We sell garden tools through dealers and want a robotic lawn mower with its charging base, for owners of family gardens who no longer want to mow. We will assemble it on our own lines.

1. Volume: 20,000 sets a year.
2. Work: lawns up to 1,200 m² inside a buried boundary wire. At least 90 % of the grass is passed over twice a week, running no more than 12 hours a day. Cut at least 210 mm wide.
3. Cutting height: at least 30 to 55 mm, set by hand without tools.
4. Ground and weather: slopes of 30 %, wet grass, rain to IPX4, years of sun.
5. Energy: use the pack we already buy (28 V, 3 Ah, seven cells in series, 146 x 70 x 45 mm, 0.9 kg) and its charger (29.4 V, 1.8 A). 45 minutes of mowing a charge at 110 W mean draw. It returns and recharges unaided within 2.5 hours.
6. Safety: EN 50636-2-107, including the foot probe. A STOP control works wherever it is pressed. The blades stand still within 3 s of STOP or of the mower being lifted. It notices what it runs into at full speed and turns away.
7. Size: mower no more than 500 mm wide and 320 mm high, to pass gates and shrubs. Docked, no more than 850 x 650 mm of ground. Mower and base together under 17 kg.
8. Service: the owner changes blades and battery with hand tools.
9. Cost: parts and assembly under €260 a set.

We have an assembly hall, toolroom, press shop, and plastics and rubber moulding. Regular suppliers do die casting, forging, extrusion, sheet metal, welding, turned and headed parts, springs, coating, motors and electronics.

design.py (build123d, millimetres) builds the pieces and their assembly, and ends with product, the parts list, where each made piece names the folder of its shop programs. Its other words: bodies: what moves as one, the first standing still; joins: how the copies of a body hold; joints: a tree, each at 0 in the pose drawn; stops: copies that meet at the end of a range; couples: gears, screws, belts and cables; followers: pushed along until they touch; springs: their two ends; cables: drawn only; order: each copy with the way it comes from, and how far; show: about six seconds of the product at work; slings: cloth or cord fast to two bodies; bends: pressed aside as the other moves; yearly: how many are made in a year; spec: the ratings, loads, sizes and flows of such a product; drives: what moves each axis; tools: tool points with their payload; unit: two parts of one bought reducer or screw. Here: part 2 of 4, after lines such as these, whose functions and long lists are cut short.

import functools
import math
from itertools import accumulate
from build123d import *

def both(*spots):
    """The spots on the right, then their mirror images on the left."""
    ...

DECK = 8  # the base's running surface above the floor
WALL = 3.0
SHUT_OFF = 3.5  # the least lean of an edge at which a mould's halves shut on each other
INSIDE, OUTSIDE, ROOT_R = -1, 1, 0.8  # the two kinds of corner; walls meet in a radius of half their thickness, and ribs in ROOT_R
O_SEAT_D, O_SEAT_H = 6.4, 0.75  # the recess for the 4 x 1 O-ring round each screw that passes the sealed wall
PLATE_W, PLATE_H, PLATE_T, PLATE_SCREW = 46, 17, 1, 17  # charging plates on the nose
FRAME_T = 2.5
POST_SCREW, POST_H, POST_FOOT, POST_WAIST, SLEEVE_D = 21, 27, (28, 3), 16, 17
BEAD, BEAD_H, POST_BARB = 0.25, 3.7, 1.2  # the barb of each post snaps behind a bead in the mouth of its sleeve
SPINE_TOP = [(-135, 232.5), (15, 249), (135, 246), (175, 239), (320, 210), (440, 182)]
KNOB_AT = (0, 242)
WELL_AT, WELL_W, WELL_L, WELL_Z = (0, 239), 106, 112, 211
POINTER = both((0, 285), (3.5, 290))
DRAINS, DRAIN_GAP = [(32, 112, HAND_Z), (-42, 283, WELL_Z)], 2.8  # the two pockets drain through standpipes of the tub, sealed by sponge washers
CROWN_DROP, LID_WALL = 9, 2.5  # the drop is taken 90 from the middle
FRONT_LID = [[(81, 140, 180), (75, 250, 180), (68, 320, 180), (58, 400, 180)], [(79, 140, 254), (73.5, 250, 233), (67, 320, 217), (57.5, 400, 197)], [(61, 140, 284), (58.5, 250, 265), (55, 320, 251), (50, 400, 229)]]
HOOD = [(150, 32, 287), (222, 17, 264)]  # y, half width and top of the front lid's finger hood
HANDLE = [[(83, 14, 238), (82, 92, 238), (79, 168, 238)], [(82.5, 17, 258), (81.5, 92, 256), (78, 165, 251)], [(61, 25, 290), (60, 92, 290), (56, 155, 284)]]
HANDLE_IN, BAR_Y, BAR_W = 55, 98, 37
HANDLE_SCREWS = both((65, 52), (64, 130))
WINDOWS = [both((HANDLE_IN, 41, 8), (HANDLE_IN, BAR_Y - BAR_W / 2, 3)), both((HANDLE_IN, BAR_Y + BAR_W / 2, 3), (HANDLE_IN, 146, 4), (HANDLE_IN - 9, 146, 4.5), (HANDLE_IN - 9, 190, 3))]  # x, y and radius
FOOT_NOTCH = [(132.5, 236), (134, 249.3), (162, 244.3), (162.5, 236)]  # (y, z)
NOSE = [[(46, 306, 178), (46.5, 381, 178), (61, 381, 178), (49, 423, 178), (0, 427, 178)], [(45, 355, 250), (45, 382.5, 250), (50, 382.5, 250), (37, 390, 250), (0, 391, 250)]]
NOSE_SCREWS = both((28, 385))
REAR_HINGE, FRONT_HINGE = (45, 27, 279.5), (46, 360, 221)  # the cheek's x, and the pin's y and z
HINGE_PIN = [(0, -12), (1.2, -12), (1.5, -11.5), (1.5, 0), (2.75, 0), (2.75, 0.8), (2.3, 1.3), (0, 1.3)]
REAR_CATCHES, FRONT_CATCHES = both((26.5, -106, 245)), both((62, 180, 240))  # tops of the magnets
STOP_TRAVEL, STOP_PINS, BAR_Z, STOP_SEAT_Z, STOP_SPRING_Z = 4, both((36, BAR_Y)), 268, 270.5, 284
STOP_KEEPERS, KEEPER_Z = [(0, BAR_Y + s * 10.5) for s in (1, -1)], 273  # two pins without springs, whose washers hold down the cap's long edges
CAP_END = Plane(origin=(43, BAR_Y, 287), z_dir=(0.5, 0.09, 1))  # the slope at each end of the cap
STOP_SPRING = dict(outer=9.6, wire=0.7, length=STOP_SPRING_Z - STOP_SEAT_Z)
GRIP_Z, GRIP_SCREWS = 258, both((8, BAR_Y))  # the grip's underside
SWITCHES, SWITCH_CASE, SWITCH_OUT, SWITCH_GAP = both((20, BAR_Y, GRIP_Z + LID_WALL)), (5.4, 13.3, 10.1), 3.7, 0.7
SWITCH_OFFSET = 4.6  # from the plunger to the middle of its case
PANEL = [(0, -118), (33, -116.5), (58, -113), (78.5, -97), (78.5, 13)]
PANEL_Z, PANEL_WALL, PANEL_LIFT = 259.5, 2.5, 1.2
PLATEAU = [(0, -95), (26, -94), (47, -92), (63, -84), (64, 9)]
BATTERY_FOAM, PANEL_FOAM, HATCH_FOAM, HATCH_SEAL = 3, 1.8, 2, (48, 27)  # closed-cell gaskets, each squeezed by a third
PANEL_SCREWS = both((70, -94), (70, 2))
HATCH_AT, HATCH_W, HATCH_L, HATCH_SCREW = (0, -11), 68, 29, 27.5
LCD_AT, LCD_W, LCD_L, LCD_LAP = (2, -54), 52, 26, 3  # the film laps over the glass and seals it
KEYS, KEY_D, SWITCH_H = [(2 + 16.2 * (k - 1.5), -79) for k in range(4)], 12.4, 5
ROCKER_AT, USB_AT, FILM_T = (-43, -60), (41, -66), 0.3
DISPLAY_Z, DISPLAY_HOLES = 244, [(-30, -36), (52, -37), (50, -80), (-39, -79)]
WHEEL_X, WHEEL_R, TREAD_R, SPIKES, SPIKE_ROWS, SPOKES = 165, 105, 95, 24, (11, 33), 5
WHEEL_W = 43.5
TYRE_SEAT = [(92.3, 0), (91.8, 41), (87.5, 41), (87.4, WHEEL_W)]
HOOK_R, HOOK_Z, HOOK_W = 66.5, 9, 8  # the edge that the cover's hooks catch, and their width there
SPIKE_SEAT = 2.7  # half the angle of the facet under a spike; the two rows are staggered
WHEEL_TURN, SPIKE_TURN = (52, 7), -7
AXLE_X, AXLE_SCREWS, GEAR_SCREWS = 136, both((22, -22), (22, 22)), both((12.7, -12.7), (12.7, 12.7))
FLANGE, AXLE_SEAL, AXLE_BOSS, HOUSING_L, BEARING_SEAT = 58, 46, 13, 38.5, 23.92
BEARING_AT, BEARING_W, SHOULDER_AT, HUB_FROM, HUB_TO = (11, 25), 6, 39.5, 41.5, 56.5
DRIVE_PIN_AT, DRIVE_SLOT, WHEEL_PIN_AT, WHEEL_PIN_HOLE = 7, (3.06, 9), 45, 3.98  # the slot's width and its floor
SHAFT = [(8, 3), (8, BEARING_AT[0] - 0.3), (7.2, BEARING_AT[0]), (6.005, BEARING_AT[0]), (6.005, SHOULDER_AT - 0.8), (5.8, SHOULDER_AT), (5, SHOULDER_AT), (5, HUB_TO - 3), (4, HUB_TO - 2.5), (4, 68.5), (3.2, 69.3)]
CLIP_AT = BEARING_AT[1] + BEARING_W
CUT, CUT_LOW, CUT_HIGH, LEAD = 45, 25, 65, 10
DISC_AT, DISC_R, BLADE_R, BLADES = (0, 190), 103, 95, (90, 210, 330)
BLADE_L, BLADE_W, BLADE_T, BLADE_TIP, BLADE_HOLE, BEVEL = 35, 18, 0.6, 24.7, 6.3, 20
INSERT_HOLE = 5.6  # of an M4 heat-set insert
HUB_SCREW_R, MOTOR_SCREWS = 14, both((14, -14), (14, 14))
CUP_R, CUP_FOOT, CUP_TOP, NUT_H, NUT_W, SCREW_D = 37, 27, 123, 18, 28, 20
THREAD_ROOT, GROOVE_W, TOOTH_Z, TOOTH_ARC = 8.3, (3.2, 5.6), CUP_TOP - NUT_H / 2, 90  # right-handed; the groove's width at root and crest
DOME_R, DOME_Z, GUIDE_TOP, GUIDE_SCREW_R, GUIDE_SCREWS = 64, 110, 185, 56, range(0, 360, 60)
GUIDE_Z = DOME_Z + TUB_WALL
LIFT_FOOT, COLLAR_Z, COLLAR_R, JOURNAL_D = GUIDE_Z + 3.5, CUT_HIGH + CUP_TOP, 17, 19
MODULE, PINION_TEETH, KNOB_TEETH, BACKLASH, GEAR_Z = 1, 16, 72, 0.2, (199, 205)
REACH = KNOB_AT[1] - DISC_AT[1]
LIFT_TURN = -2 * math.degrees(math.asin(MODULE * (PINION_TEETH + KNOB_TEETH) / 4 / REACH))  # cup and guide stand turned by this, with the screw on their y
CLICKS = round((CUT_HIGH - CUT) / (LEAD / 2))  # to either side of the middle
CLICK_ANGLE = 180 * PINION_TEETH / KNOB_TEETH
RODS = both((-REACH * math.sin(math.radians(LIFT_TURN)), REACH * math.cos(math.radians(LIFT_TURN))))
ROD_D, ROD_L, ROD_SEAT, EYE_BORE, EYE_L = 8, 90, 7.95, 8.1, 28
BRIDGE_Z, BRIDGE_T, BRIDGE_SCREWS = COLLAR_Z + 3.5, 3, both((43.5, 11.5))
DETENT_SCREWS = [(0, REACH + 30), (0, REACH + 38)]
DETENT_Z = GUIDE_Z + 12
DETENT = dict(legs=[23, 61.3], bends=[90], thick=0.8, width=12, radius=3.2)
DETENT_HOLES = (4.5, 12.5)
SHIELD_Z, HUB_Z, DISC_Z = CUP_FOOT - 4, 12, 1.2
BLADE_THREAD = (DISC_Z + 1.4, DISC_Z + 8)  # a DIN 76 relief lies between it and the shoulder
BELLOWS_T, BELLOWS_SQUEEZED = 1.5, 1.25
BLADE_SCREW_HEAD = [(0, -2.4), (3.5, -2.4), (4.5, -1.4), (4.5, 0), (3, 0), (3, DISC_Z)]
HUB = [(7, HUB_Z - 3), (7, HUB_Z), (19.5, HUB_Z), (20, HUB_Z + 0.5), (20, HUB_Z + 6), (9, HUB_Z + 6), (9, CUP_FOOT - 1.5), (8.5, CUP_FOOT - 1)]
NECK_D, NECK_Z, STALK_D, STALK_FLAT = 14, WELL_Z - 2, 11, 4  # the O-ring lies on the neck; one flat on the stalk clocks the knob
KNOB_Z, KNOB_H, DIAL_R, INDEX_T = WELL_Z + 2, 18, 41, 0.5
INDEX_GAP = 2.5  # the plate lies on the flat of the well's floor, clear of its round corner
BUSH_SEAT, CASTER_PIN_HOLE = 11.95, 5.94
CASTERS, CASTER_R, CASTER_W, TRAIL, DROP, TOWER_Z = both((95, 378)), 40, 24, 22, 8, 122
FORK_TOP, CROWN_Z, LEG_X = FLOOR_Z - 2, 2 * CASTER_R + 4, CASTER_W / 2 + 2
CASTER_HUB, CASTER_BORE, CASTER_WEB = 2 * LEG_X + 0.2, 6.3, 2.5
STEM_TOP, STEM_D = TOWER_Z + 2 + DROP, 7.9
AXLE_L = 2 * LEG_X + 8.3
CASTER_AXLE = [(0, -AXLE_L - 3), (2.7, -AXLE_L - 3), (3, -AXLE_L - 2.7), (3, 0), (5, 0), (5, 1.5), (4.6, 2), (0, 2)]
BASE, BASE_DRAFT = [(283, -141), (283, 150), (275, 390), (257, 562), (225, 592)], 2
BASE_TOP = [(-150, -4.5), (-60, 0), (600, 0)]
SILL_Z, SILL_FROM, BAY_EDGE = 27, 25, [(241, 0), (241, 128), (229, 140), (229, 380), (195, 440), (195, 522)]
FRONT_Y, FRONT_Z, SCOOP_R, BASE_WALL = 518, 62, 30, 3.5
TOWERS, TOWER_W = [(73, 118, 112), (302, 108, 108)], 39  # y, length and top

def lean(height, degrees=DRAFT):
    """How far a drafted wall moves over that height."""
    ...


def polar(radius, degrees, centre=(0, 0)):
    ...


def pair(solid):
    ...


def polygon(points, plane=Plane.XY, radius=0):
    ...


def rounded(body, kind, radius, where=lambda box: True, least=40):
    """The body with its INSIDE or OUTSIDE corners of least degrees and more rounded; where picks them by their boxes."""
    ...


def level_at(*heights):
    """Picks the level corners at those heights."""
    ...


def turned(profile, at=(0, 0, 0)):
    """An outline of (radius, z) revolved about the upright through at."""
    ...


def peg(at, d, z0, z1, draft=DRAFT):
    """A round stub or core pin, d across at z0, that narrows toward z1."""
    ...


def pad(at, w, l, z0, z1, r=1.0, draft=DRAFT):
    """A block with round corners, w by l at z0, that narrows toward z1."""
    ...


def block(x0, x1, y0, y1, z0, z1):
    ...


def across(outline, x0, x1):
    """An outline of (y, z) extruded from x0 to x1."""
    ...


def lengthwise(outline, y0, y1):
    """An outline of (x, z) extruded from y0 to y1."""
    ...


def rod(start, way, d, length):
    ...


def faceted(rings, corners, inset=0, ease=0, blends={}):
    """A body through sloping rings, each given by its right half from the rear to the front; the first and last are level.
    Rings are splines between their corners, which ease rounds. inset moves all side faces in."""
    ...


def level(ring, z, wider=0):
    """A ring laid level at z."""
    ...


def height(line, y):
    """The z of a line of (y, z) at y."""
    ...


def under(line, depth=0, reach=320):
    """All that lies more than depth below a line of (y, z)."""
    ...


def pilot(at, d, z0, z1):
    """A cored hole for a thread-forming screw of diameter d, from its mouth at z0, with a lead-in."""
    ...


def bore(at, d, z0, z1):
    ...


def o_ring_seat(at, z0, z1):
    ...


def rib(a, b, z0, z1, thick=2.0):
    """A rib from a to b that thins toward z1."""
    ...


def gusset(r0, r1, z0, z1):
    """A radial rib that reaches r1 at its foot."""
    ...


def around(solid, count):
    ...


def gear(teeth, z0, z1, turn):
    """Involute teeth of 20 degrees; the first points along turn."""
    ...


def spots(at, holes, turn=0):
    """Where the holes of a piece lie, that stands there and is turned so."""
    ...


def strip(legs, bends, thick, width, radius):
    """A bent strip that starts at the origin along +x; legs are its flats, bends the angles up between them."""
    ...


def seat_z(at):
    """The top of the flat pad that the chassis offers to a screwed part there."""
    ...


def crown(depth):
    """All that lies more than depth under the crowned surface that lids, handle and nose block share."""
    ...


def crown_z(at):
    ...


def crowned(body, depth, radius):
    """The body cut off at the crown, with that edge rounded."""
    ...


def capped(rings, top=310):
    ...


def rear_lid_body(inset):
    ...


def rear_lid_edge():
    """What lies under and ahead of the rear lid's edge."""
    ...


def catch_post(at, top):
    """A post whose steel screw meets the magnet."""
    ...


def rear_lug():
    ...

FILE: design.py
def make_rear_lid():
    with BuildPart() as lid:
        add(rear_lid_body(0))
        webs = [pad((x, y - 5), 5.6, 10, 285, 262, 0) for x, y, _ in REAR_CATCHES]
        add(rounded(rear_lid_body(LID_WALL), OUTSIDE, LID_WALL / 2, lambda box: box.min.Z > 240 and box.min.Y < 0, 50).cut(*(catch_post(at, 285) for at in REAR_CATCHES), *webs), mode=Mode.SUBTRACT)
        add(rear_lid_edge(), mode=Mode.SUBTRACT)
        add(pair(rear_lug()))
        add([pilot(at, 2.2, at[2] + 1.8, at[2] + 21) for at in REAR_CATCHES], mode=Mode.SUBTRACT)
        add(pair(rod((REAR_HINGE[0], *REAR_HINGE[1:]), (-1, 0, 0), 3.2, 6)), mode=Mode.SUBTRACT)
    return lid.part


def front_lid_body(inset):
    hood = Solid.make_loft([polygon(both((half + 12 - inset, top - 24), (half - 0.6 * inset, top - inset)), Plane.XZ.offset(-y)).outer_wire() for y, half, top in HOOD], True)
    return crowned(faceted(capped(FRONT_LID), {0, 3}, inset), inset, 2.5 - inset) + hood


def front_lid_edge():
    """What lies under and behind the front lid's edge, and in its fork."""
    x, y, z = FRONT_HINGE
    hem = [(v, height(SPINE_TOP, v) + 1) for v in (169, 175, 320, y - 4)]
    tip = [polar(19, a, (y, z)) for a in (-82, -62, -41, -20, 0)]
    return [across([(130, 150), (130, 300), (155, 300), *hem, *tip, (y + 19 + lean(270 - z, SHUT_OFF), 270), (420, 270), (420, 150)], -100, 100), pad((0, y + 32), 2 * x + 3, 101, z - 31, 250, 0, 0.6)]


def front_lug():
    x, y, z = FRONT_HINGE
    return Solid.make_loft([polygon([(x + 0.9 - 0.1 * t, y - a), (x + 1.2 + t, y - a), (x + 1.2 + t, y + b), (x + 0.9 - 0.1 * t, y + b)], Plane.XY.offset(h)).outer_wire() for h, a, b, t in ((z - 6, 4, 4, 2.4), (z - 1, 9, 7, 2.5), (z + 24, 50, 8, 2.8))], True)


def make_front_lid():
    with BuildPart() as lid:
        add(front_lid_body(0))
        braces = pair(rib((FRONT_HINGE[0] + 2.5, 339), (70, 339), 245, 222, 2))
        room = rounded(front_lid_body(LID_WALL), OUTSIDE, LID_WALL / 2, lambda box: box.min.Z > 200 and box.max.Y > 145 and box.min.Y < 390)
        room = rounded(room - rib((-85, 173.5), (85, 173.5), 290, 236, 2.6), OUTSIDE, ROOT_R, lambda box: 171 < box.min.Y and box.max.Y < 176 and box.max.Z > 240)  # the wall behind the finger hood
        add(room.cut(*(catch_post(at, 285) for at in FRONT_CATCHES), *pair(front_lug()), *braces), mode=Mode.SUBTRACT)
        for cutter in front_lid_edge():
            add(cutter, mode=Mode.SUBTRACT)
        add([pilot(at, 2.2, at[2] + 1.8, at[2] + 21) for at in FRONT_CATCHES], mode=Mode.SUBTRACT)
        add(rod((-70, *FRONT_HINGE[1:]), (1, 0, 0), 3.2, 140) & block(-52, 52, 300, 400, 200, 240), mode=Mode.SUBTRACT)
    return lid.part


def window(corners, wider):
    """An opening through the handle, which narrows downward."""
    face = polygon([at[:2] for at in corners], Plane.XY.offset(295))
    for x, y, radius in corners:
        face = face.fillet_2d(radius, [face.vertices().sort_by_distance((x, y, 295))[0]])
    top = face.outer_wire().offset_2d(wider + 0.5)
    return Solid.make_loft([top, top.offset_2d(-lean(65)).translate((0, 0, -65))], True)


def cap_ends(depth):
    """All that lies over the slopes at the ends of the STOP cap, or of the bar so far under it."""
    return pair(CAP_END * block(-25, 25, -30, 30, -depth, 25))


def handle_body(inset):
    with BuildPart() as body:
        add(crowned(faceted(capped(HANDLE), {0, 2}, inset, ease=3), inset, 1.5 - inset))
        add([window(corners, inset) for corners in WINDOWS], mode=Mode.SUBTRACT)
        add(pair(pad((HANDLE_IN - 2.4, BAR_Y), 4.8 + 2 * inset, BAR_W + 8, 295, 271 - inset, 0, 0.6)), mode=Mode.SUBTRACT)
        add([end & pad((0, BAR_Y), 2 * HANDLE_IN - 7, BAR_W + 8, 295, 260, 0, 0.6) for end in cap_ends(2 + 0.89 * STOP_TRAVEL + inset)], mode=Mode.SUBTRACT)
        add(pad((0, 25), 2 * (REAR_HINGE[0] + inset) + 0.4, 60, 295, 272 - inset, 0, 0.6), mode=Mode.SUBTRACT)
        add([peg(at, 14 + 2 * inset, 295, STOP_SEAT_Z - inset) for at in STOP_PINS], mode=Mode.SUBTRACT)
    return body.part


def under_handle(rise):
    return [under(SPINE_TOP, -0.2 - rise), pad((0, BAR_Y), 2 * HANDLE_IN - 8.5, 58, BAR_Z + rise, 225, 0, -SHUT_OFF), *pair(across([(y, z + rise) for y, z in FOOT_NOTCH], 72, 100))]


def hinge_boss(hinge, depth):
    """The thickening behind a cheek that takes a hinge pin."""
    x, y, z = hinge
    return pad((x + depth / 2, y), abs(depth), 7, z + 25, z - 3.5, 0)


def make_handle():
    with BuildPart() as handle:
        add(rounded(handle_body(0), INSIDE, LID_WALL / 2, lambda box: box.min.Y > BAR_Y - BAR_W))
        bosses = [peg(at, 9.6, 292, seat_z(at)) for at in HANDLE_SCREWS] + [peg(at, 7.2, 292, BAR_Z - 1) for at in GRIP_SCREWS] + pair(hinge_boss(REAR_HINGE, 5.5))
        bosses += [peg(at, 13.6, 292, KEEPER_Z) for at in STOP_KEEPERS]
        add(rounded(handle_body(LID_WALL), OUTSIDE, LID_WALL / 2, lambda box: box.center().Z > 250).cut(*bosses), mode=Mode.SUBTRACT)
        add(under_handle(0), mode=Mode.SUBTRACT)
        add([pilot(at, 3.9, seat_z(at), crown_z(at) - 3) for at in HANDLE_SCREWS] + [pilot(at, 2.9, BAR_Z, 280) for at in GRIP_SCREWS], mode=Mode.SUBTRACT)
        add([bore(at, 7.4, BAR_Z - 1, STOP_SEAT_Z + 1) for at in STOP_PINS] + [bore(at, 8, 275, 290) for at in SWITCHES], mode=Mode.SUBTRACT)
        add([turned([(0, KEEPER_Z), (3.7, KEEPER_Z), (5.4, 286), (0, 286)], at) for at in STOP_KEEPERS], mode=Mode.SUBTRACT)  # flared, so that the cap can rock
        add(pair(rod((REAR_HINGE[0] - 1, *REAR_HINGE[1:]), (1, 0, 0), 2.95, 10)), mode=Mode.SUBTRACT)
    return handle.part


def stop_body(inset):
    body = (pad((0, BAR_Y), 2 * (HANDLE_IN - 1.3 - inset), BAR_W + 6.8 - 1.5 * inset, 268, 296, 4 - inset, 1.2) & crown(inset - STOP_TRAVEL - 2)).cut(*cap_ends(inset)).solid()
    return body if inset else body.fillet(2, ShapeList(edge for face in body.faces() if face.normal_at().Z > 0.8 for edge in face.edges()))


def stop_screws():
    """The ends of the cap's pins, where its washers sit."""
    return [(*at, BAR_Z) for at in STOP_PINS] + [(*at, KEEPER_Z) for at in STOP_KEEPERS]


def make_stop_cap():
    pins = [peg(at, d, 295, z, 0.55) for at in STOP_PINS for d, z in ((7.4, BAR_Z), (10.6, STOP_SPRING_Z))] + [peg(at, 6.4, 295, KEEPER_Z, 0.55) for at in STOP_KEEPERS]
    posts = [peg(at, 4.6, 295, at[2] + SWITCH_CASE[2] + SWITCH_OUT + SWITCH_GAP, 0.55) for at in SWITCHES]
    with BuildPart() as cap:
        add(stop_body(0))
        add(rounded(stop_body(2), OUTSIDE, 1, lambda box: box.min.Z > BAR_Z + 1), mode=Mode.SUBTRACT)
        add(crown(2), mode=Mode.SUBTRACT)
        add([solid & crown(-STOP_TRAVEL - 1) for solid in pins + posts])
        add([pilot(at, 2.9, at[2], crown_z(at) + STOP_TRAVEL + 0.4) for at in stop_screws()], mode=Mode.SUBTRACT)
    return cap.part


def grip_body(inset):
    body = pad((0, BAR_Y), 2 * HANDLE_IN - 9 + 4 * inset, BAR_W + 0.2 - 2 * inset, BAR_Z + inset, GRIP_Z + inset, 0)
    return body.fillet(8 - inset, body.edges().filter_by(Axis.X).group_by(Axis.Z)[0])


def make_grip_cover():
    """It closes the bar from below, takes the carrying fingers and holds both switches."""
    w, l, _ = SWITCH_CASE
    floor, cradles = GRIP_Z + LID_WALL, spots((0, SWITCH_OFFSET), [at[:2] for at in SWITCHES])
    with BuildPart() as grip:
        add(grip_body(0))
        add(grip_body(LID_WALL), mode=Mode.SUBTRACT)
        add([peg(at, 11, floor - 1, BAR_Z + 1.5) for at in GRIP_SCREWS] + [pad(at, w + 3.6, l + 3.6, floor - 1, floor + 2.8, 1) for at in cradles])
        add([pad(at, w + 0.4, l + 0.4, floor + 3, floor, 0) for at in cradles] + [bore((x, y - 8), 3, GRIP_Z - 1, floor + 1) for x, y in STOP_PINS], mode=Mode.SUBTRACT)
        add([tool for at in GRIP_SCREWS for tool in (peg(at, 6.8, GRIP_Z - 1, BAR_Z - 2.5), bore(at, 3.3, GRIP_Z, BAR_Z + 1), peg(at, 7.4, BAR_Z + 2, BAR_Z, 15))], mode=Mode.SUBTRACT)
    return grip.part


def nose_body(inset):
    rebate = pad((0, 335), 120, 32 + 2 * inset, 250, 225, 0, 2) - crown(inset + 2)
    return (faceted(NOSE, {0, 1, 2, 3}, inset, ease=2) & crown(inset)) - rebate


def make_nose_block():
    with BuildPart() as nose:
        add(nose_body(0))
        add(nose_body(LID_WALL).cut(*(peg(at, 9.6, 240, seat_z(at)) for at in NOSE_SCREWS), *pair(hinge_boss((FRONT_HINGE[0] - 1, *FRONT_HINGE[1:]), -6))), mode=Mode.SUBTRACT)
        add(pad((0, 369), 77, 23, 245, 220, 4) - crown(0.4), mode=Mode.SUBTRACT)  # the badge's recess
        add(pair(pad((FRONT_HINGE[0] + 1.5, FRONT_HINGE[1] - 0.5), 5, 3.4, 190, 209, 0.8)))  # stops of the open lid
        add(under(SPINE_TOP, -0.2), mode=Mode.SUBTRACT)
        add([pilot(at, 3.9, seat_z(at), crown_z(at) - 4) for at in NOSE_SCREWS], mode=Mode.SUBTRACT)
        add(pair(rod((FRONT_HINGE[0] + 1, *FRONT_HINGE[1:]), (-1, 0, 0), 2.91, 10)), mode=Mode.SUBTRACT)
    return nose.part


def make_hinge_pin():
    with BuildPart() as pin:
        add(turned(HINGE_PIN))
    return pin.part


# ---------------------------------------------------------------- control panel
def hatch_outline(wider):
    with BuildSketch() as outline:
        RectangleRounded(HATCH_W + 2 * wider, HATCH_L + 2 * wider, 7 + wider)
        with Locations(Rot(0, 0, 0), Rot(0, 0, 180)):
            Polygon((9 + wider, HATCH_L / 2 - 1), (4 + wider, HATCH_L / 2 + 4 + wider), (-4 - wider, HATCH_L / 2 + 4 + wider), (-9 - wider, HATCH_L / 2 - 1), align=None)
        Polygon((HATCH_W / 2 - 1, -7 - wider), (HATCH_W / 2 + 2 + wider, -3 - wider), (HATCH_W / 2 + 2 + wider, 3 + wider), (HATCH_W / 2 - 1, 7 + wider), align=None)
    return outline.sketch


def panel_body(inset, radius=0):
    flange = faceted([level(PANEL, 225, 0.4), level(PANEL, 265, -0.4)], {2, 3, 4}, inset, ease=7) & under(SPINE_TOP, inset - 8)
    slopes = [(x * 1.09, y - 13 if y < 0 else y + 1, 236) for x, y in PLATEAU]
    plateau = faceted([slopes, level(PLATEAU, PANEL_Z + 0.5)], {2, 3, 4}, inset, ease=5) & block(-90, 90, -130, 30, 230, PANEL_Z - inset)
    if radius:
        flange, plateau = (rounded(step, OUTSIDE, radius, lambda box: box.min.Z > 231) for step in (flange, plateau))
    with BuildPart() as body:
        add([flange, plateau])
        add(pad(HATCH_AT, HATCH_W - 25 + 2 * inset, HATCH_L - 7 + 2 * inset, 265, PANEL_Z - 10 - inset, 2 + inset), mode=Mode.SUBTRACT)
        if inset:
            add(pad(HATCH_AT, HATCH_W + 8, HATCH_L + 5, 265, PANEL_Z - 5, 8), mode=Mode.SUBTRACT)
            add(pad(HATCH_AT, 17, HATCH_L + 14, 265, PANEL_Z - 4, 4), mode=Mode.SUBTRACT)  # the floor under the hatch's tabs
    return body.part


def hatch_screws():
    return spots(HATCH_AT, both((HATCH_SCREW, 0)))


def make_panel():
    with BuildPart() as panel:
        add(panel_body(0))
        add([peg(at, 8.4, at[2] - 3.5, at[2]) for at in REAR_CATCHES])
        bosses = [peg(at, 12.6, 265, seat_z(at)) for at in PANEL_SCREWS] + [peg(at, 7, 265, DISPLAY_Z) for at in DISPLAY_HOLES] + [pad((x - math.copysign(2, x), y), 11.4, 7.4, 265, PANEL_Z - 13, 3) for x, y in hatch_screws()]
        add(panel_body(PANEL_WALL, PANEL_WALL / 2).cut(*bosses), mode=Mode.SUBTRACT)
        add(under(SPINE_TOP, -PANEL_LIFT).cut(*(bore(at, 10, 230, 260) for at in DISPLAY_HOLES), pad(HATCH_AT, 66, 30, 240, 260), *(bore(at, 8.6, seat_z(at), 262) for at in PANEL_SCREWS)), mode=Mode.SUBTRACT)
        add([bore(at, 8.6, 225, seat_z(at)) for at in PANEL_SCREWS] + [pad(HATCH_AT, *(size + 0.5 for size in HATCH_SEAL), PANEL_Z - 1, PANEL_Z - 3.3, 4.2)], mode=Mode.SUBTRACT)
        add([peg(at, 8, 263, seat_z(at) + 2.5) for at in PANEL_SCREWS] + [bore(at, 3.3, 230, 262) for at in PANEL_SCREWS], mode=Mode.SUBTRACT)
        with Locations((*HATCH_AT, PANEL_Z - 2)):
            add(Solid.extrude(hatch_outline(0.3).face(), (0, 0, 4)), mode=Mode.SUBTRACT)
        add([pilot(at, 2.9, PANEL_Z - 2, PANEL_Z - 11.2) for at in hatch_screws()] + [pilot(at, 2.9, DISPLAY_Z, PANEL_Z - 2.5) for at in DISPLAY_HOLES], mode=Mode.SUBTRACT)
        add([bore(at, 5.15, at[2] - 2, at[2] + 1) for at in REAR_CATCHES] + [pad((HATCH_AT[0] + 16.5, HATCH_AT[1]), 6, 12, 252, 244)], mode=Mode.SUBTRACT)
        with BuildSketch(Plane.XY.offset(PANEL_Z - 6)):
            add(panel_windows(LCD_LAP + 0.4))
        extrude(amount=8, mode=Mode.SUBTRACT)
    return panel.part


def panel_windows(wider):
    with BuildSketch() as windows:
        with Locations(LCD_AT):
            RectangleRounded(LCD_W + wider, LCD_L + wider, 1)
        with Locations(*KEYS):
            Circle((KEY_D + 0.5) / 2)
        with Locations(ROCKER_AT):
            Circle(10.1)  # Ø20.2 cut-out of a round rocker
        with Locations(USB_AT):
            RectangleRounded(8, 15, 1)  # USB type A plug
    return windows.sketch


def make_keypad_film():
    with BuildPart() as film:
        with BuildSketch():
            Polygon(*both((0, -92.5), (26, -91.5), (46, -89.5), (60.5, -82.5), (61.5, -33), (12, -33), (8, -37)), align=None)
            fillet(vertices().filter_by(lambda v: abs(v.X) > 55), 3)
            add(panel_windows(0), mode=Mode.SUBTRACT)
            with Locations(ROCKER_AT):
                Circle(11, mode=Mode.SUBTRACT)
        extrude(amount=FILM_T)
    return film.part

def make_panel_gasket():
    slope = math.cos(math.atan2(SPINE_TOP[1][1] - SPINE_TOP[0][1], SPINE_TOP[1][0] - SPINE_TOP[0][0]))
    with BuildPart() as gasket:
        with BuildSketch():
            add(polygon(both(*((x, y / slope) for x, y, _ in level(PANEL, 0, -0.1))), radius=8))
            add(polygon(both(*((x, y / slope) for x, y, _ in level(PANEL, 0, -3.5))), radius=5), mode=Mode.SUBTRACT)
        extrude(amount=PANEL_FOAM)
    return gasket.part


def make_hatch_gasket():
    with BuildPart() as gasket:
        with BuildSketch():
            RectangleRounded(*HATCH_SEAL, 4)
            RectangleRounded(HATCH_W - 25, HATCH_L - 7, 2, mode=Mode.SUBTRACT)
        extrude(amount=HATCH_FOAM)
    return gasket.part


def make_hatch():
    with BuildPart() as hatch:
        add(Solid.extrude(hatch_outline(0).face(), (0, 0, 2)))
        add(pad((0, 0), HATCH_W - 26, HATCH_L - 8, 0.5, -4, 1.8) - pad((0, 0), HATCH_W - 29, HATCH_L - 11, -5, 1, 0.8))
        add([solid for at in both((HATCH_SCREW, 0)) for solid in (peg(at, 7, 3, 1.1), bore(at, 3.3, -1, 3))], mode=Mode.SUBTRACT)
        add(around(block(-2.5, 2.5, HATCH_L / 2 + 2.5, HATCH_L, -1, 3), 2), mode=Mode.SUBTRACT)  # notches to pry it up
    return hatch.part


def make_key_mat():
    deep, mid = PANEL_Z - PANEL_WALL - DISPLAY_Z, sum(x for x, _ in KEYS) / 4
    with BuildPart() as mat:
        add(pad((0, 0), 66, 17, 0, deep, 3))
        add([peg((x - mid, 0), KEY_D, deep - 0.5, deep + PANEL_WALL + 1.2) for x, _ in KEYS])
        add(pad((0, 0), 65.4, 16.4, deep - 0.5, deep + 0.4, 2.7) - pad((0, 0), 63.4, 14.4, deep + 1, deep - 1, 1.7))  # the bead that seals under the panel
        add(pad((0, 0), 63, 14, -1, deep - 1.2, 1.6), mode=Mode.SUBTRACT)
        add([turned([(1.8, deep - 4), (KEY_D / 2 - 1.2, deep - 4), (KEY_D / 2 - 1.3, deep + 2), (2, deep + 2)], (x - mid, 0)) for x, _ in KEYS], mode=Mode.SUBTRACT)
        add([peg((x - mid, 0), 3.6, deep, SWITCH_H + 0.35) for x, _ in KEYS])
    return mat.part


def make_usb_flap():
    with BuildPart() as flap:
        with BuildSketch():
            Polygon((-9, -10), (3, -10), (7, -4), (13, -4), (13, 4), (7, 4), (3, 10), (-9, 10), align=None)
            fillet(vertices(), 1.5)
        extrude(amount=1.5)
        add(pad((0, 0), 8.5, 15.5, 0.5, -2.6, 1, 0.3) - pad((0, 0), 4.5, 11.5, -3, 0, 1))
    return flap.part


def stalk(z0, wider):
    """The stalk of the knob's gear, from z0 up, with its flat."""
    top = KNOB_Z + KNOB_H - 2.5
    flat = across([(STALK_FLAT + wider + 0.11, KNOB_Z + 4.5), (9, KNOB_Z + 4.5), (9, top), (STALK_FLAT + wider, top)], -9, 9)
    return peg((0, 0), STALK_D + 2 * wider - 2 * lean(z0 - NECK_Z, 0.55), z0, top, 0.55) - flat


def make_knob():
    with BuildPart() as knob:
        add(turned([(0, KNOB_H), (25, KNOB_H), (27.2, KNOB_H - 0.8), (28.3, KNOB_H - 3), (29.5, 1), (0, 1)]))
        add(around(peg((35.5, 0), 21, KNOB_H + 2, 0, 2), 8), mode=Mode.SUBTRACT)
        add(turned([(0, 3.4), (25, 3.4), (DIAL_R - 1, 2.4), (DIAL_R - 0.1, 1.6), (DIAL_R, 0), (0, 0)]))
        add(turned([(0, KNOB_H - 2.5), (22, KNOB_H - 2.5), (22.8, KNOB_H - 3.5), (23.3, -1), (0, -1)]) - peg((0, 0), 16.4, KNOB_H, 3.5), mode=Mode.SUBTRACT)
        add([stalk(KNOB_Z + 3, -0.04).translate((0, 0, -KNOB_Z)), peg((0, 0), 12.6, 3.2, 4.2, 45), peg((0, 0), 32, KNOB_H + 1, KNOB_H - 0.4)], mode=Mode.SUBTRACT)
        add(peg((0, 0), 4.5, KNOB_H - 3, KNOB_H - 1.9, 20), mode=Mode.SUBTRACT)  # room for the gate on the stalk's tip
        # The ticks grow with the height that they stand for
        add([block(DIAL_R - 7 - 0.8 * k, DIAL_R + 1, -0.6, 0.6, 2, 5).rotate(Axis.Z, 90 - k * CLICK_ANGLE) for k in range(-CLICKS, CLICKS + 1)], mode=Mode.SUBTRACT)
    return knob.part


def make_index_plate():
    with BuildPart() as plate:
        with BuildSketch():
            with Locations(WELL_AT):
                RectangleRounded(WELL_W - 2 * INDEX_GAP, WELL_L - 2 * INDEX_GAP, 8)
            with Locations(KNOB_AT):
                Circle(9.5, mode=Mode.SUBTRACT)
            with Locations(DRAINS[1][:2]):
                Circle(3.5, mode=Mode.SUBTRACT)
            add(offset(polygon(POINTER), 0.4, kind=Kind.INTERSECTION, mode=Mode.PRIVATE), mode=Mode.SUBTRACT)
        extrude(amount=INDEX_T)
    return plate.part


# ---------------------------------------------------------------- drive wheels
def wheel_z(axle_z):
    """A height on the axle, as the wheel counts it."""
    return axle_z + AXLE_X - WHEEL_X


def tread_ring(z, radius, turn):
    """The tread's facets at z: a narrow one under each spike of a row, and a wide one between."""
    corners = [polar(radius, turn + 360 * k / SPIKES + way * SPIKE_SEAT) for k in range(SPIKES) for way in (-1, 1)]
    return polygon(corners[-1:] + corners[:-1] if turn == SPIKE_TURN else corners, Plane.XY.offset(z)).outer_wire()


def spike(z, way, turn):
    """Widest at z; its long slope points along way."""
    sections = [polygon(both((w - 1, z + way * long), (w, z), (w - 1, z - way * short)), Plane.YZ.offset(r)).outer_wire() for r, w, long, short in ((TREAD_R - 1, 4.6, 8.5, 1.5), (WHEEL_R, 2, 5.5, 0.4))]
    return Solid.make_loft(sections, True).rotate(Axis.Z, turn)


def make_tyre():
    (inner, outer), between = SPIKE_ROWS, SPIKE_TURN - 180 / SPIKES
    rings = [(0, TREAD_R - 0.2, between), (inner, TREAD_R, between), (outer, TREAD_R, SPIKE_TURN), (WHEEL_W - 1.5, TREAD_R - 0.2, SPIKE_TURN), (WHEEL_W, TREAD_R - 1.7, SPIKE_TURN)]
    with BuildPart() as tyre:
        add(Solid.make_loft([tread_ring(*ring) for ring in rings], True))
        add(turned([(0, -1), (TYRE_SEAT[0][0] + 0.04, -1), *((r + 0.03, z) for r, z in TYRE_SEAT[1:]), (0, WHEEL_W)]), mode=Mode.SUBTRACT)
        add(around(spike(inner, -1, between), SPIKES) + around(spike(outer, 1, SPIKE_TURN), SPIKES))
    return tyre.part


def make_wheel():
    low, high = wheel_z(HUB_FROM), wheel_z(HUB_TO)
    with BuildPart() as wheel:
        dish = turned([(5, low), (9, low), (9.2, 17), (77.8, 17), (84, 38.5), (88.4, 38.5), (89, 0), *TYRE_SEAT, (81.7, WHEEL_W), (75, 20.5), (9.2, 20.5), (9, high), (5, high)])
        add(rounded(dish, INSIDE, WALL / 2, level_at(17, 20.5, 38.5)))
        add(around(rib(polar(8, 180 / SPOKES), polar(76, 180 / SPOKES), 18, low + 1, 2.6), SPOKES))
        add(around(rib(polar(77, 180 / SPOKES), polar(90.5, 180 / SPOKES), 40, 4, 2.4) - turned([(0, 20), (77, 20), (83, 42), (0, 42)]), 2 * SPOKES))
        add(pad((0, 0), 9.5, 30, 18, low, 1.5))
        add(around(pad((HOOK_R - 1.2, 0), 2.6, 10, 17.5, HOOK_Z, 0, 0.6), SPOKES))
        add(pad((0, 0), 4.3, 25, low - 1, wheel_z(WHEEL_PIN_AT) + 2.5, 0, 0.6), mode=Mode.SUBTRACT)  # the cross pin's slot
        add(turned([(0, low - 1), (5.6, low - 1), (5.6, low), (5.13, low + 0.6), (5.05, 18.7), (5.15, high + 1), (0, high + 1)]), mode=Mode.SUBTRACT)
        for tool in (pad((48, 0), 26, 26, 22, 15, 6), pad((69.6, 0), 6, 11, 22, 15, 0)):
            add(around(tool, SPOKES), mode=Mode.SUBTRACT)
    return wheel.part


def spoke_fork(wider):
    """The window between the two arms of a spoke, or with wider the whole spoke."""
    half = [(21.5 - 3 * wider, 0.9 + 0.4 * wider), (52 - 0.6 * wider, 7.5 + 0.88 * wider), (70 - wider, 30 + 0.4 * wider), (80, 30)]
    return polygon([*((x, -y) for x, y in half), *half[::-1]])


def hook_lane():
    """The room between the two sides of a hook, which narrows toward its tip."""
    return across(both(*((HOOK_W / 2 + lean(z - HOOK_Z, SHUT_OFF), z) for z in (0, 24))), 60, 75)


def make_wheel_cover():
    with BuildSketch(Plane.XY.offset(24)) as pockets:
        Circle(68.5)
        Circle(20, mode=Mode.SUBTRACT)
        add(around(spoke_fork(4.2), SPOKES), mode=Mode.SUBTRACT)
    with BuildSketch(Plane.XY.offset(20)) as windows:
        add(around(spoke_fork(0), SPOKES))
        Circle(68.3, mode=Mode.INTERSECT)
    with BuildPart() as cover:
        dish = turned([(0, 47.5), (18.5, 47), (19.6, 45), (69, 34), (78, 45), (79.5, 46.3), (81.3, 46.3), (81.3, 45), (85.6, 45), (85.6, 46.3), (86.9, 46.1), (87.2, 43.5), (80.3, 43.5), (71.5, 32.5), (71.2, 21.5), (17.2, 21.5), (16.8, 44.5), (0, 45)])
        add(rounded(dish, INSIDE, WALL / 2, level_at(43.5, 44.5, 32.5), 30))
        extrude(pockets.sketch, amount=26, taper=-0.6, mode=Mode.SUBTRACT)
        fillet(cover.edges().filter_by_position(Axis.Z, 24, 24), 1.2)
        extrude(windows.sketch, amount=30, taper=-0.6, mode=Mode.SUBTRACT)
        hook = lengthwise([(68.5, 23), (70.6, 23), (70.2, HOOK_Z - 5), (68, HOOK_Z - 5), (HOOK_R - 0.6, HOOK_Z - 1.4), (HOOK_R - 0.6, HOOK_Z - 0.7), (68.35, HOOK_Z + 1.75)], -HOOK_W, HOOK_W)
        add(around(hook & hook_lane(), SPOKES))
    return cover.part


def make_trim_ring():
    """It is centred by its inner edge, and leaves room for its gate at the outer."""
    with BuildPart() as ring:
        with BuildSketch(Plane.XZ):
            with BuildLine():
                Polyline((81.4, 1.3), (81.35, 0), (85.05, 0), (85, 1.3))
                ThreePointArc((85, 1.3), (83.2, 2.4), (81.4, 1.3))
            make_face()
        revolve(axis=Axis.Z)
    return ring.part


def make_axle_housing():
    (inner, outer), seat = BEARING_AT, BEARING_SEAT / 2
    with BuildPart() as housing:
        cups = [peg(at, 13.6, 3, AXLE_BOSS + 3) for at in AXLE_SCREWS]  # these fit over the tub's bosses, which locate the housing
        add(rounded(block(-FLANGE, FLANGE, -FLANGE, FLANGE, 0, 4).fuse(peg((0, 0), 30, 3, HOUSING_L, 0.7), *cups), INSIDE, WALL / 2))
        add(pad((0, 0), FLANGE, FLANGE, 0, HOUSING_L + 1, 7), mode=Mode.INTERSECT)
        add(around(gusset(13, 27, 3, 30), 4))
        # Seats of two 6901 bearings and a 12 x 24 seal
        add(turned([(0, -1), (13, -1), (13, 0), (12.62, 0.5), (12.5, inner - 1), (seat, inner), (seat, inner + BEARING_W), (10.75, inner + BEARING_W), (10.7, (inner + BEARING_W + outer) / 2),
                    (10.75, outer), (seat, outer), (seat, HOUSING_L - 0.5), (12.5, HOUSING_L), (12.5, 40), (0, 40)]), mode=Mode.SUBTRACT)
        add(bore((0, 0), AXLE_SEAL + 5.2, -1, 1.6) - bore((0, 0), AXLE_SEAL - 0.2, -2, 2), mode=Mode.SUBTRACT)
        add([tool for at in AXLE_SCREWS for tool in (peg(at, 9.1, -1, AXLE_BOSS, 0.6), peg(at, 10, -0.1, 0.6, 45), bore(at, 4.4, 0, 20))], mode=Mode.SUBTRACT)
        add([tool for at in GEAR_SCREWS for tool in (bore(at, 3.4, -1, 5), bore(at, 5.8, 4, 6), o_ring_seat(at, -1, O_SEAT_H))], mode=Mode.SUBTRACT)
    return housing.part


def make_wheel_shaft():
    with BuildPart() as shaft:
        add(turned([(0, 19.4), (4.01, 17), (4.01, 3.5), (4.5, 3), *SHAFT, (0, SHAFT[-1][1])]))
        add(turned([(5.75, CLIP_AT), (7, CLIP_AT), (7, CLIP_AT + 1.1), (5.75, CLIP_AT + 1.1)]), mode=Mode.SUBTRACT)  # DIN 471 groove
        add(block(-DRIVE_SLOT[0] / 2, DRIVE_SLOT[0] / 2, -10, 10, 0, DRIVE_SLOT[1]), mode=Mode.SUBTRACT)  # the gearbox's pin slides in, and passes it no thrust
        add(rod((0, -10, WHEEL_PIN_AT), (0, 1, 0), WHEEL_PIN_HOLE, 20), mode=Mode.SUBTRACT)
    return shaft.part


# ---------------------------------------------------------------- casters; heights count from the ground
def make_caster_fork():
    def section(z, x0, x1, y0, y1):
        return polygon([(x0, y0), (x1, y0), (x1, y1), (x0, y1)], Plane.XY.offset(z)).outer_wire()
    leg = Solid.make_loft([section(CASTER_R - 9, LEG_X + 0.6, LEG_X + 3.9, -TRAIL - 5, -TRAIL + 5), section(CASTER_R - 2, LEG_X + 0.5, LEG_X + 4, -TRAIL - 9.5, -TRAIL + 11), section(CROWN_Z, LEG_X, LEG_X + 4.5, -TRAIL - 10.5, 13)], True)
    with BuildPart() as fork:
        add(pad((0, (2.5 - TRAIL) / 2), 2 * LEG_X + 9, TRAIL + 23.5, CROWN_Z, CROWN_Z + 4, 0, 8))
        add(pair(leg))
        add(peg((0, 0), 15.5, CROWN_Z + 3, FORK_TOP))
        add([across([(-5, CROWN_Z + 3), (-5, FORK_TOP - 1), (-TRAIL - 6, CROWN_Z + 4), (-TRAIL - 6, CROWN_Z + 3)], -1.3, 1.3), lengthwise(both((15, CROWN_Z + 3), (15, CROWN_Z + 4), (6, FORK_TOP - 1)), -1.3, 1.3)])
        add(turned([(0, CROWN_Z - 1), (3.97, CROWN_Z - 1), (3.97, FORK_TOP - 0.5), (4.5, FORK_TOP), (0, FORK_TOP)]), mode=Mode.SUBTRACT)
        add(rod((-30, -TRAIL, CASTER_R), (1, 0, 0), CASTER_PIN_HOLE, 60), mode=Mode.SUBTRACT)
    return fork.part


def make_caster_wheel():
    side = [(CASTER_BORE / 2, CASTER_HUB / 2), (6, CASTER_HUB / 2), (6.2, CASTER_WEB / 2), (CASTER_R - 3.4, CASTER_WEB / 2), (CASTER_R - 3.2, CASTER_W / 2), (CASTER_R - 1.4, CASTER_W / 2), (CASTER_R - 0.3, 7)]
    with BuildPart() as wheel:
        add(rounded(turned([*side, (CASTER_R, 0), *((r, -z) for r, z in side[::-1])]), INSIDE, CASTER_WEB / 2))
        add([r for way in (1, -1) for r in around(rib((5.5, 0), (CASTER_R - 2, 0), way, way * 9, 1.8), 6)])
    return rounded(wheel.part, INSIDE, ROOT_R)


def make_caster_stem():  # knurled where it is pressed into the fork
    with BuildPart() as stem:
        add(turned([(0, CROWN_Z), (3.4, CROWN_Z), (4, CROWN_Z + 0.8), (4, FORK_TOP), (STEM_D / 2, FORK_TOP), (STEM_D / 2, STEM_TOP - 0.5), (3.5, STEM_TOP), (2, STEM_TOP), (2, STEM_TOP - 9), (1.65, STEM_TOP - 9), (1.65, STEM_TOP - 11), (0, STEM_TOP - 12)]))
    return stem.part


def make_dust_cap():
    """It grips the tower and shuts the stem's bore off from the inside of the tub."""
    with BuildPart() as cap:
        add(turned([(9.3, -6), (10.7, -6), (10.5, 1), (8.1, 6), (7.9, 18.5), (0, 18.5), (0, 17), (6.4, 17), (6.6, 5), (8.2, 2.3), (8.2, 0), (8.85, 0), (8.95, -5.3)]))
    return cap.part


def make_caster_axle():
    with BuildPart() as axle:
        add(turned(CASTER_AXLE))
        add(turned([(2.5, -AXLE_L), (4, -AXLE_L), (4, -AXLE_L - 0.75), (2.5, -AXLE_L - 0.75)]), mode=Mode.SUBTRACT)  # DIN 6799 groove 5
    return axle.part


# ---------------------------------------------------------------- cutter and its lift
def cable_slot(wider):
    return pad((0, -CUP_R), 14 + 2 * wider, 12, CUP_TOP + 1, CUP_TOP - 22 - wider, 0, SHUT_OFF).rotate(Axis.Z, -LIFT_TURN)


def thread_section(play):
    """The lift screw's groove, or with play the tooth that runs in it."""
    root, crest = (w / 2 - play for w in GROOVE_W)
    half = [(THREAD_ROOT + play, root + 0.4 * play), (SCREW_D / 2 + 0.6, crest + 0.3)]
    return polygon([*((r, -z) for r, z in half), *half[::-1]], Plane.XZ)


def thread_turn(play, degrees):
    return Solid.sweep(thread_section(play), Edge.make_helix(LEAD, LEAD * degrees / 360, THREAD_ROOT), is_frenet=True)


def make_motor_cup():
    top, foot = CUP_R + 0.3, CUP_R + 0.3 - lean(CUP_TOP - CUP_FOOT, 0.55)
    with BuildPart() as cup:
        add(peg((0, 0), 2 * top, CUP_TOP, CUP_FOOT, 0.55))
        with BuildSketch(Plane.XY.offset(CUP_TOP)):
            with Locations((0, REACH)):
                Circle(NUT_W / 2)
                Rectangle(NUT_W, REACH - 25, align=(Align.CENTER, Align.MAX))
        extrude(amount=-NUT_H, taper=0.6)
        # Eyes for the rods, each on a web to the cup and a brace to the nut
        add([solid for at, brace in zip(RODS, both((11, REACH))) for solid in (peg(at, 15, CUP_TOP, CUP_TOP - EYE_L, 0.6), rib((0, 0), at, CUP_TOP, CUP_TOP - EYE_L + 2, 4), rib(brace, at, CUP_TOP, CUP_TOP - NUT_H + 2, 3))])
        add([tool for at in RODS for tool in (bore(at, EYE_BORE, 0, CUP_TOP), peg(at, EYE_BORE + 1.6, CUP_TOP - EYE_L - 0.1, CUP_TOP - EYE_L + 0.9, 45))], mode=Mode.SUBTRACT)
        add(turned([(0, CUP_FOOT - 1), (11.05, CUP_FOOT - 1), (11.05, CUP_FOOT + 3), (foot - 3.2, CUP_FOOT + 3), (top - 3.2, CUP_TOP), (0, CUP_TOP)]), mode=Mode.SUBTRACT)
        add(turned([(24.2, CUP_FOOT + 4), (24.25, CUP_FOOT + 1.85), (26.25, CUP_FOOT + 1.85), (26.3, CUP_FOOT + 4)]), mode=Mode.SUBTRACT)  # for the O-ring round the motor's screws
        floor, eye = CUP_TOP - NUT_H + 2.5, SCREW_D / 2 + 0.15
        add(turned([(0, TOOTH_Z - NUT_H), (eye + 0.2, TOOTH_Z - NUT_H), (eye, TOOTH_Z), (eye + 0.2, TOOTH_Z + NUT_H), (0, TOOTH_Z + NUT_H)], (0, REACH)), mode=Mode.SUBTRACT)
        add(thread_turn(0.2, TOOTH_ARC).rotate(Axis.Z, -90 - TOOTH_ARC / 2).translate((0, REACH, TOOTH_Z - LEAD * TOOTH_ARC / 720)))
        add(pad((0, CUP_R + 3), NUT_W - 5, 12, CUP_TOP + 1, floor, 0).cut(peg((0, 0), 2 * CUP_R + 0.4, floor - 1, CUP_TOP + 2), peg((0, REACH), SCREW_D + 5.6, floor - 1, CUP_TOP + 2)), mode=Mode.SUBTRACT)
        add([cable_slot(0), *(bore(at, 4.5, CUP_FOOT - 1, CUP_FOOT + 4) for at in MOTOR_SCREWS)], mode=Mode.SUBTRACT)
    return cup.part


def make_guide():
    foot, screws, stop = LIFT_FOOT, [polar(GUIDE_SCREW_R, a) for a in GUIDE_SCREWS], CUT_LOW + CUP_TOP - EYE_L
    with BuildPart() as guide:
        add(peg((0, 0), 2 * DOME_R, GUIDE_Z, foot))
        add(pad((0, REACH + 20), 26, 48, GUIDE_Z, foot, 5))
        # The wall stands clear of the cup, and carries the bridge on two pillars
        add(peg((0, 0), 2 * CUP_R + 9.6, foot - 1, GUIDE_TOP, 0.55) - pad((0, 48), 100, 60, GUIDE_TOP + 1, foot - 2, 0))
        add([pad((math.hypot(x, y) - 2, 0), 16, 12, foot - 1, BRIDGE_Z, 4).rotate(Axis.Z, math.degrees(math.atan2(y, x))) for x, y in BRIDGE_SCREWS])
        add([peg(at, 15, foot - 1, stop) for at in RODS])
        add(rounded(guide.part, INSIDE, WALL / 2, level_at(foot)), mode=Mode.REPLACE)
        add([peg(at, 6.8, foot - 1, DETENT_Z) for at in DETENT_SCREWS])
        add([gusset(CUP_R + 2, DOME_R - 3, foot - 1, GUIDE_TOP - 8).rotate(Axis.Z, a) for a in (15, 165, 215, 275)])
        add(turned([(0, foot - 1), (6.3, foot - 1), (6.2, foot + 6.4), (5.6, foot + 7), (0, foot + 7)], (0, REACH)))  # the lift screw turns on this stub
        add([peg((0, 0), 2 * (CUP_R + 1 + lean(BRIDGE_Z - GUIDE_Z + 2, 0.55)), BRIDGE_Z + 1, GUIDE_Z - 1, 0.55), peg((0, REACH), 7, GUIDE_Z - 1, foot + 4.5)], mode=Mode.SUBTRACT)
        add([pad((0, -CUP_R), 14, 14, GUIDE_TOP + 1, foot + 5, 0).rotate(Axis.Z, -LIFT_TURN), *(peg(at, 7.6, GUIDE_Z - 1, BRIDGE_Z - 17) for at in BRIDGE_SCREWS)], mode=Mode.SUBTRACT)
        add([tool for at in RODS for tool in (bore(at, ROD_SEAT, GUIDE_Z - 1, stop), peg(at, ROD_SEAT + 1.2, stop + 0.1, stop - 0.7, 45))], mode=Mode.SUBTRACT)
        add([bore(at, 4.4, GUIDE_Z - 1, foot + 1) for at in screws] + [pilot(at, 2.9, DETENT_Z, GUIDE_Z + 1.5) for at in DETENT_SCREWS] + [pilot(at, 3.9, BRIDGE_Z, BRIDGE_Z - 14.5) for at in BRIDGE_SCREWS], mode=Mode.SUBTRACT)
    return guide.part


def make_gear_bridge():
    """It holds the rods' upper ends and the lift screw's journal, and so the distance of the gears."""
    top, low = BRIDGE_Z + BRIDGE_T, COLLAR_Z + 0.5
    with BuildPart() as bridge:
        with BuildSketch(Plane.XY.offset(BRIDGE_Z)):
            add(polygon(both((12, 34), (31, 24), (36, 4), (51, 4), (49, 41), (12, 67)), radius=4))
        extrude(amount=BRIDGE_T)
        add([peg((0, REACH), JOURNAL_D + 6.5, top - 1, GEAR_Z[0] - 0.5), *(peg(at, 14, BRIDGE_Z + 1, low) for at in RODS)])
        add([tool for at in RODS for tool in (bore(at, ROD_SEAT, low, top), peg(at, ROD_SEAT + 1.2, low - 0.1, low + 0.7, 45))], mode=Mode.SUBTRACT)
        add([peg((0, REACH), JOURNAL_D + 0.4, BRIDGE_Z - 1, GEAR_Z[0], 0.55), peg((0, REACH), JOURNAL_D + 1.6, BRIDGE_Z - 0.1, BRIDGE_Z + 0.7, 45), *(bore(at, 4.4, low, top) for at in BRIDGE_SCREWS)], mode=Mode.SUBTRACT)
    return bridge.part


def make_lift_screw():
    groove, shoulder = thread_turn(0, 360).rotate(Axis.Z, 90), GEAR_Z[0] - 0.5
    with BuildPart() as screw:
        add(turned([(6.5, LIFT_FOOT), (THREAD_ROOT - 0.6, LIFT_FOOT), (THREAD_ROOT - 0.2, LIFT_FOOT + 0.5), (THREAD_ROOT - 0.2, LIFT_FOOT + 12), (SCREW_D / 2, LIFT_FOOT + 14), (SCREW_D / 2, COLLAR_Z), (COLLAR_R, COLLAR_Z + 0.15),
                    (COLLAR_R, COLLAR_Z + 2.8), (JOURNAL_D / 2, COLLAR_Z + 3), (JOURNAL_D / 2, shoulder), (0, shoulder), (0, shoulder - 2.5), (5.7, shoulder - 2.5)]))
        for k in range(2 + (CUT_HIGH - CUT_LOW) // LEAD):
            add(groove.translate((0, 0, CUT_HIGH + TOOTH_Z - (k + 0.5) * LEAD)), mode=Mode.SUBTRACT)
        add(gear(PINION_TEETH, shoulder, GEAR_Z[1], 180 - LIFT_TURN / 2))
        add(peg((0, 0), 7.6, shoulder - 3, GEAR_Z[1] - 2.5), mode=Mode.SUBTRACT)
        add(around(block(-12, 12, COLLAR_R - 1.5, COLLAR_R + 1, COLLAR_Z - 1, COLLAR_Z + 4), 2), mode=Mode.SUBTRACT)  # flats for the detent
    return screw.part


def make_knob_gear():
    (low, high), foot, rim = GEAR_Z, BRIDGE_Z + BRIDGE_T, MODULE * KNOB_TEETH / 2 - 3.8
    with BuildPart() as wheel:
        add(gear(KNOB_TEETH, low, high, LIFT_TURN / 2 + 180 / KNOB_TEETH))
        add(peg((0, 0), 2 * rim, low - 1, high - 2.6, 2), mode=Mode.SUBTRACT)
        add([peg((0, 0), NECK_D, high - 1, foot), peg((0, 0), NECK_D, high - 1, NECK_Z, 0.55), stalk(NECK_Z, 0)])
        add(turned([(0, foot), (ROD_D / 2 + 0.7, foot), (ROD_D / 2 + 0.13, foot + 0.6), (ROD_D / 2 + 0.04, high), (2.4, high + 2), (2.1, KNOB_Z + KNOB_H - 5), (0, KNOB_Z + KNOB_H - 5)]), mode=Mode.SUBTRACT)
    return wheel.part


def make_detent():
    with BuildPart() as leaf:
        add(strip(**DETENT))
        add([bore((x, 0), 3.2, -1, 1) for x in DETENT_HOLES], mode=Mode.SUBTRACT)
    return leaf.part


def bellows_folds(count=3):
    return [(CUP_R + (10.5 if k % 2 else 2.5), CUP_FOOT + 2 + (DOME_Z - CUT - CUP_FOOT - 7) * k / (2 * count)) for k in range(2 * count + 1)]


def make_bellows():
    top, foot, zigzag = DOME_Z - CUT, CUP_FOOT, bellows_folds()
    with BuildPart() as bellows:
        add(turned([(28, foot - BELLOWS_T), (CUP_R + 4.5, foot - BELLOWS_T), *((r + 2.1, z) for r, z in zigzag), (CUP_R + 4.6, top - BELLOWS_T), (DOME_R - 4, top - BELLOWS_T), (DOME_R - 4, top), (CUP_R + 2.5, top), *zigzag[::-1], (CUP_R + 2.5, foot), (28, foot)]))
        add([bore(polar(GUIDE_SCREW_R, a), 4.4, top - 3, top + 1) for a in GUIDE_SCREWS], mode=Mode.SUBTRACT)
    return bellows.part


def make_clamp_ring():
    """Its rim centres it in the tub's dome and stops the squeeze of the bellows; its screw holes are blind."""
    screws, rim = [polar(GUIDE_SCREW_R, a) for a in GUIDE_SCREWS], DOME_R - 1
    with BuildPart() as ring:
        add(turned([(CUP_R + 13, 0), (CUP_R + 13.2, -3), (rim - 0.1, -3), (rim, 0), (rim, BELLOWS_SQUEEZED), (rim - 2.5, BELLOWS_SQUEEZED), (rim - 2.5, 0)]))
        add([peg(at, 9, -1, -14) for at in screws])
        add([pilot(at, 3.9, 0, -11.5) for at in screws], mode=Mode.SUBTRACT)
    return ring.part


def make_shield():
    with BuildPart() as shield:
        dish = turned([(10, SHIELD_Z), (98, SHIELD_Z), (120, 15), (124, 3), (127, 3), (122.5, 17), (98.5, SHIELD_Z + 2.75), (27, SHIELD_Z + 2.75), (26.5, CUP_FOOT), (10, CUP_FOOT)])
        add(rounded(rounded(dish, INSIDE, WALL, level_at(15)), OUTSIDE, 2 * WALL, level_at(17)))
        add([bore(at, 4.5, SHIELD_Z - 1, CUP_FOOT + 1) for at in MOTOR_SCREWS], mode=Mode.SUBTRACT)
    return shield.part


def make_hub():
    with BuildPart() as hub:
        add(turned([(4.01, HUB_Z - 3), *HUB, (4.5, CUP_FOOT - 1), (4.01, CUP_FOOT - 1.5)]))
        add(block(0, 5, -1, 1, 0, 40), mode=Mode.SUBTRACT)  # keyway for a DIN 6885 key, 2 x 2
        add([bore(polar(HUB_SCREW_R, a), 4, 0, 40) for a in BLADES], mode=Mode.SUBTRACT)
    return hub.part


def make_disc():
    with BuildPart() as disc:
        dish = turned([(7.1, HUB_Z - 3.5), (20.5, HUB_Z - 3.5), (24.5, DISC_Z), (DISC_R, DISC_Z), (DISC_R - 0.2, DISC_Z + 8), (DISC_R - 2.7, DISC_Z + 8), (DISC_R - 3, DISC_Z + 3.5), (26.6, DISC_Z + 3.5), (22.6, HUB_Z), (7.1, HUB_Z)])
        add(rounded(dish, INSIDE, WALL / 2))
        add([peg(polar(BLADE_R, a), 12, DISC_Z + 2, DISC_Z + 11) for a in BLADES])
        add([rib(polar(50, a), polar(DISC_R - 2, a), DISC_Z + 3, DISC_Z + 7.5, 2.2) for a in range(0, 360, 60)])
        add([bore(polar(BLADE_R, a), INSERT_HOLE, 0, DISC_Z + 9) for a in BLADES] + [bore(polar(HUB_SCREW_R, a), 4.5, 0, 20) for a in BLADES], mode=Mode.SUBTRACT)
    return disc.part


def make_blade():
    land = BLADE_T / math.tan(math.radians(BEVEL))
    with BuildPart() as blade:
        add(across([(-BLADE_W / 2, 0), (BLADE_W / 2, 0), (BLADE_W / 2 - land, BLADE_T), (land - BLADE_W / 2, BLADE_T)], BLADE_TIP - BLADE_L, BLADE_TIP))
        add(bore((0, 0), BLADE_HOLE, -1, 1), mode=Mode.SUBTRACT)
    return blade.part


def make_blade_screw():
    with BuildPart() as screw:
        add(turned([*BLADE_SCREW_HEAD, (1.5, DISC_Z), (1.5, BLADE_THREAD[0]), (2, BLADE_THREAD[0]), (2, BLADE_THREAD[1]), (0, BLADE_THREAD[1])]))
        with BuildSketch(Plane.XY.offset(-2.4)):
            RegularPolygon(1.5, 6, major_radius=False)
        extrude(amount=1.8, mode=Mode.SUBTRACT)
    return screw.part


# ---------------------------------------------------------------- charging plates, and the shell's posts
def make_shell_post():
    (foot, thick), waist, head, catch = POST_FOOT, POST_WAIST / 2, SLEEVE_D / 2, POST_H + BEAD_H
    with BuildPart() as post:
        add(turned([(3.7, 0), (foot / 2, 0), (foot / 2, thick), (waist + 1.2, thick), (waist, thick + 1.2), (waist, POST_H - 3.2), (head + 2, POST_H - 2), (head + 2, POST_H),
                    (head + 0.2, POST_H), (head + 0.2, catch), (head + POST_BARB, catch), (head + POST_BARB, catch + 0.5), (head + 0.2, POST_H + 8), (head - 1, POST_H + 11), (4.1, POST_H + 11)]))
    return post.part


def make_post_clamp():
    foot, thick = POST_FOOT
    with BuildPart() as clamp:
        add([pad((0, 0), 12, 2 * POST_SCREW + 10, 0, 3, 5), peg((0, 0), foot + 4.6, 0, 5)])
        add([peg((0, 0), foot + 0.6, -1, thick - 0.5), bore((0, 0), SLEEVE_D + 4.6, 0, 6), *(bore((0, way * POST_SCREW), 3.3, -1, 4) for way in (1, -1))], mode=Mode.SUBTRACT)
    return clamp.part


def make_stop_spring():
    outer, wire, length = STOP_SPRING.values()
    with BuildPart() as coil:
        add(turned([(outer / 2 - wire, 0), (outer / 2, 0), (outer / 2, length), (outer / 2 - wire, length)]))
    return coil.part


def make_plate_frame():
    with BuildPart() as frame:
        add(pad((0, 0), PLATE_W + 6, PLATE_H + 6, 0, FRAME_T + PLATE_T / 2, 4, 3))  # the plate stands proud of it
        add([pad((0, 0), PLATE_W + 0.6, PLATE_H + 0.6, 5, FRAME_T, 2.2, 2), *(bore(at, 3.4, -1, 5) for at in both((PLATE_SCREW, 0)))], mode=Mode.SUBTRACT)
    return frame.part


def make_charging_plate():
    with BuildPart() as plate:
        with BuildSketch():
            RectangleRounded(PLATE_W, PLATE_H, 2)
            with Locations(*both((PLATE_SCREW, 0))):
                Circle(1.5, mode=Mode.SUBTRACT)
        extrude(amount=PLATE_T)
    return plate.part

# ---------------------------------------------------------------- charging base
def tower(y, length, top, inset):
    """A guide on the left sill; its outer face is the base's side."""
    side = [(v, x) for x, v in BASE]
    turn = math.degrees(math.atan(height(side, y - 0.5) - height(side, y + 0.5)))
    post = pad((0, 0), TOWER_W - 2 * inset, length - 2 * inset, -DECK - 4, top - inset, 10 - inset, BASE_DRAFT)
    return post.fillet(4.5 - inset, post.edges().group_by(Axis.Z)[-1]).rotate(Axis.Z, -turn).translate((TOWER_W / 2 - height(side, y) - 0.3, y, 0))


@functools.cache
def base_body(inset):
    low = -DECK - 4
    rows = ((0, 0, low), (0, 0, SILL_Z + 6), (5, 3, FRONT_Z - 2), (150, 30, 125))  # how far the front corners draw in, in x and y, at each z
    rings = [[(x - lean(z - low, BASE_DRAFT) - dx * (y > 500), y - (lean(z - low, BASE_DRAFT) + dy) * (y > 500), z) for x, y in BASE] for dx, dy, z in rows]
    sills = under([(SILL_FROM, -20), (SILL_FROM + 1.5, SILL_Z), (FRONT_Y - 2, SILL_Z), (FRONT_Y - 0.5, FRONT_Z), (640, FRONT_Z)], inset)
    sills = sills.fillet(SCOOP_R + inset - 2, [e for e in sills.edges().filter_by(Axis.X) if e.center().Y > 400 and abs(e.center().Z - SILL_Z) < 5])
    bay = faceted([level(BAY_EDGE, -20, inset - 2), level(BAY_EDGE, 80, inset + 1.5)], range(len(BAY_EDGE)), ease=4)
    with BuildPart() as body:
        add(under(BASE_TOP, inset) + (sills - bay))
        add([tower(*sizes, inset) for sizes in TOWERS])
        add(faceted(rings, range(len(BASE)), inset, ease=36, blends={2: 12}), mode=Mode.INTERSECT)
        add(block(-400, 400, -200, 700, -60, low if inset else -DECK), mode=Mode.SUBTRACT)
    return body.part
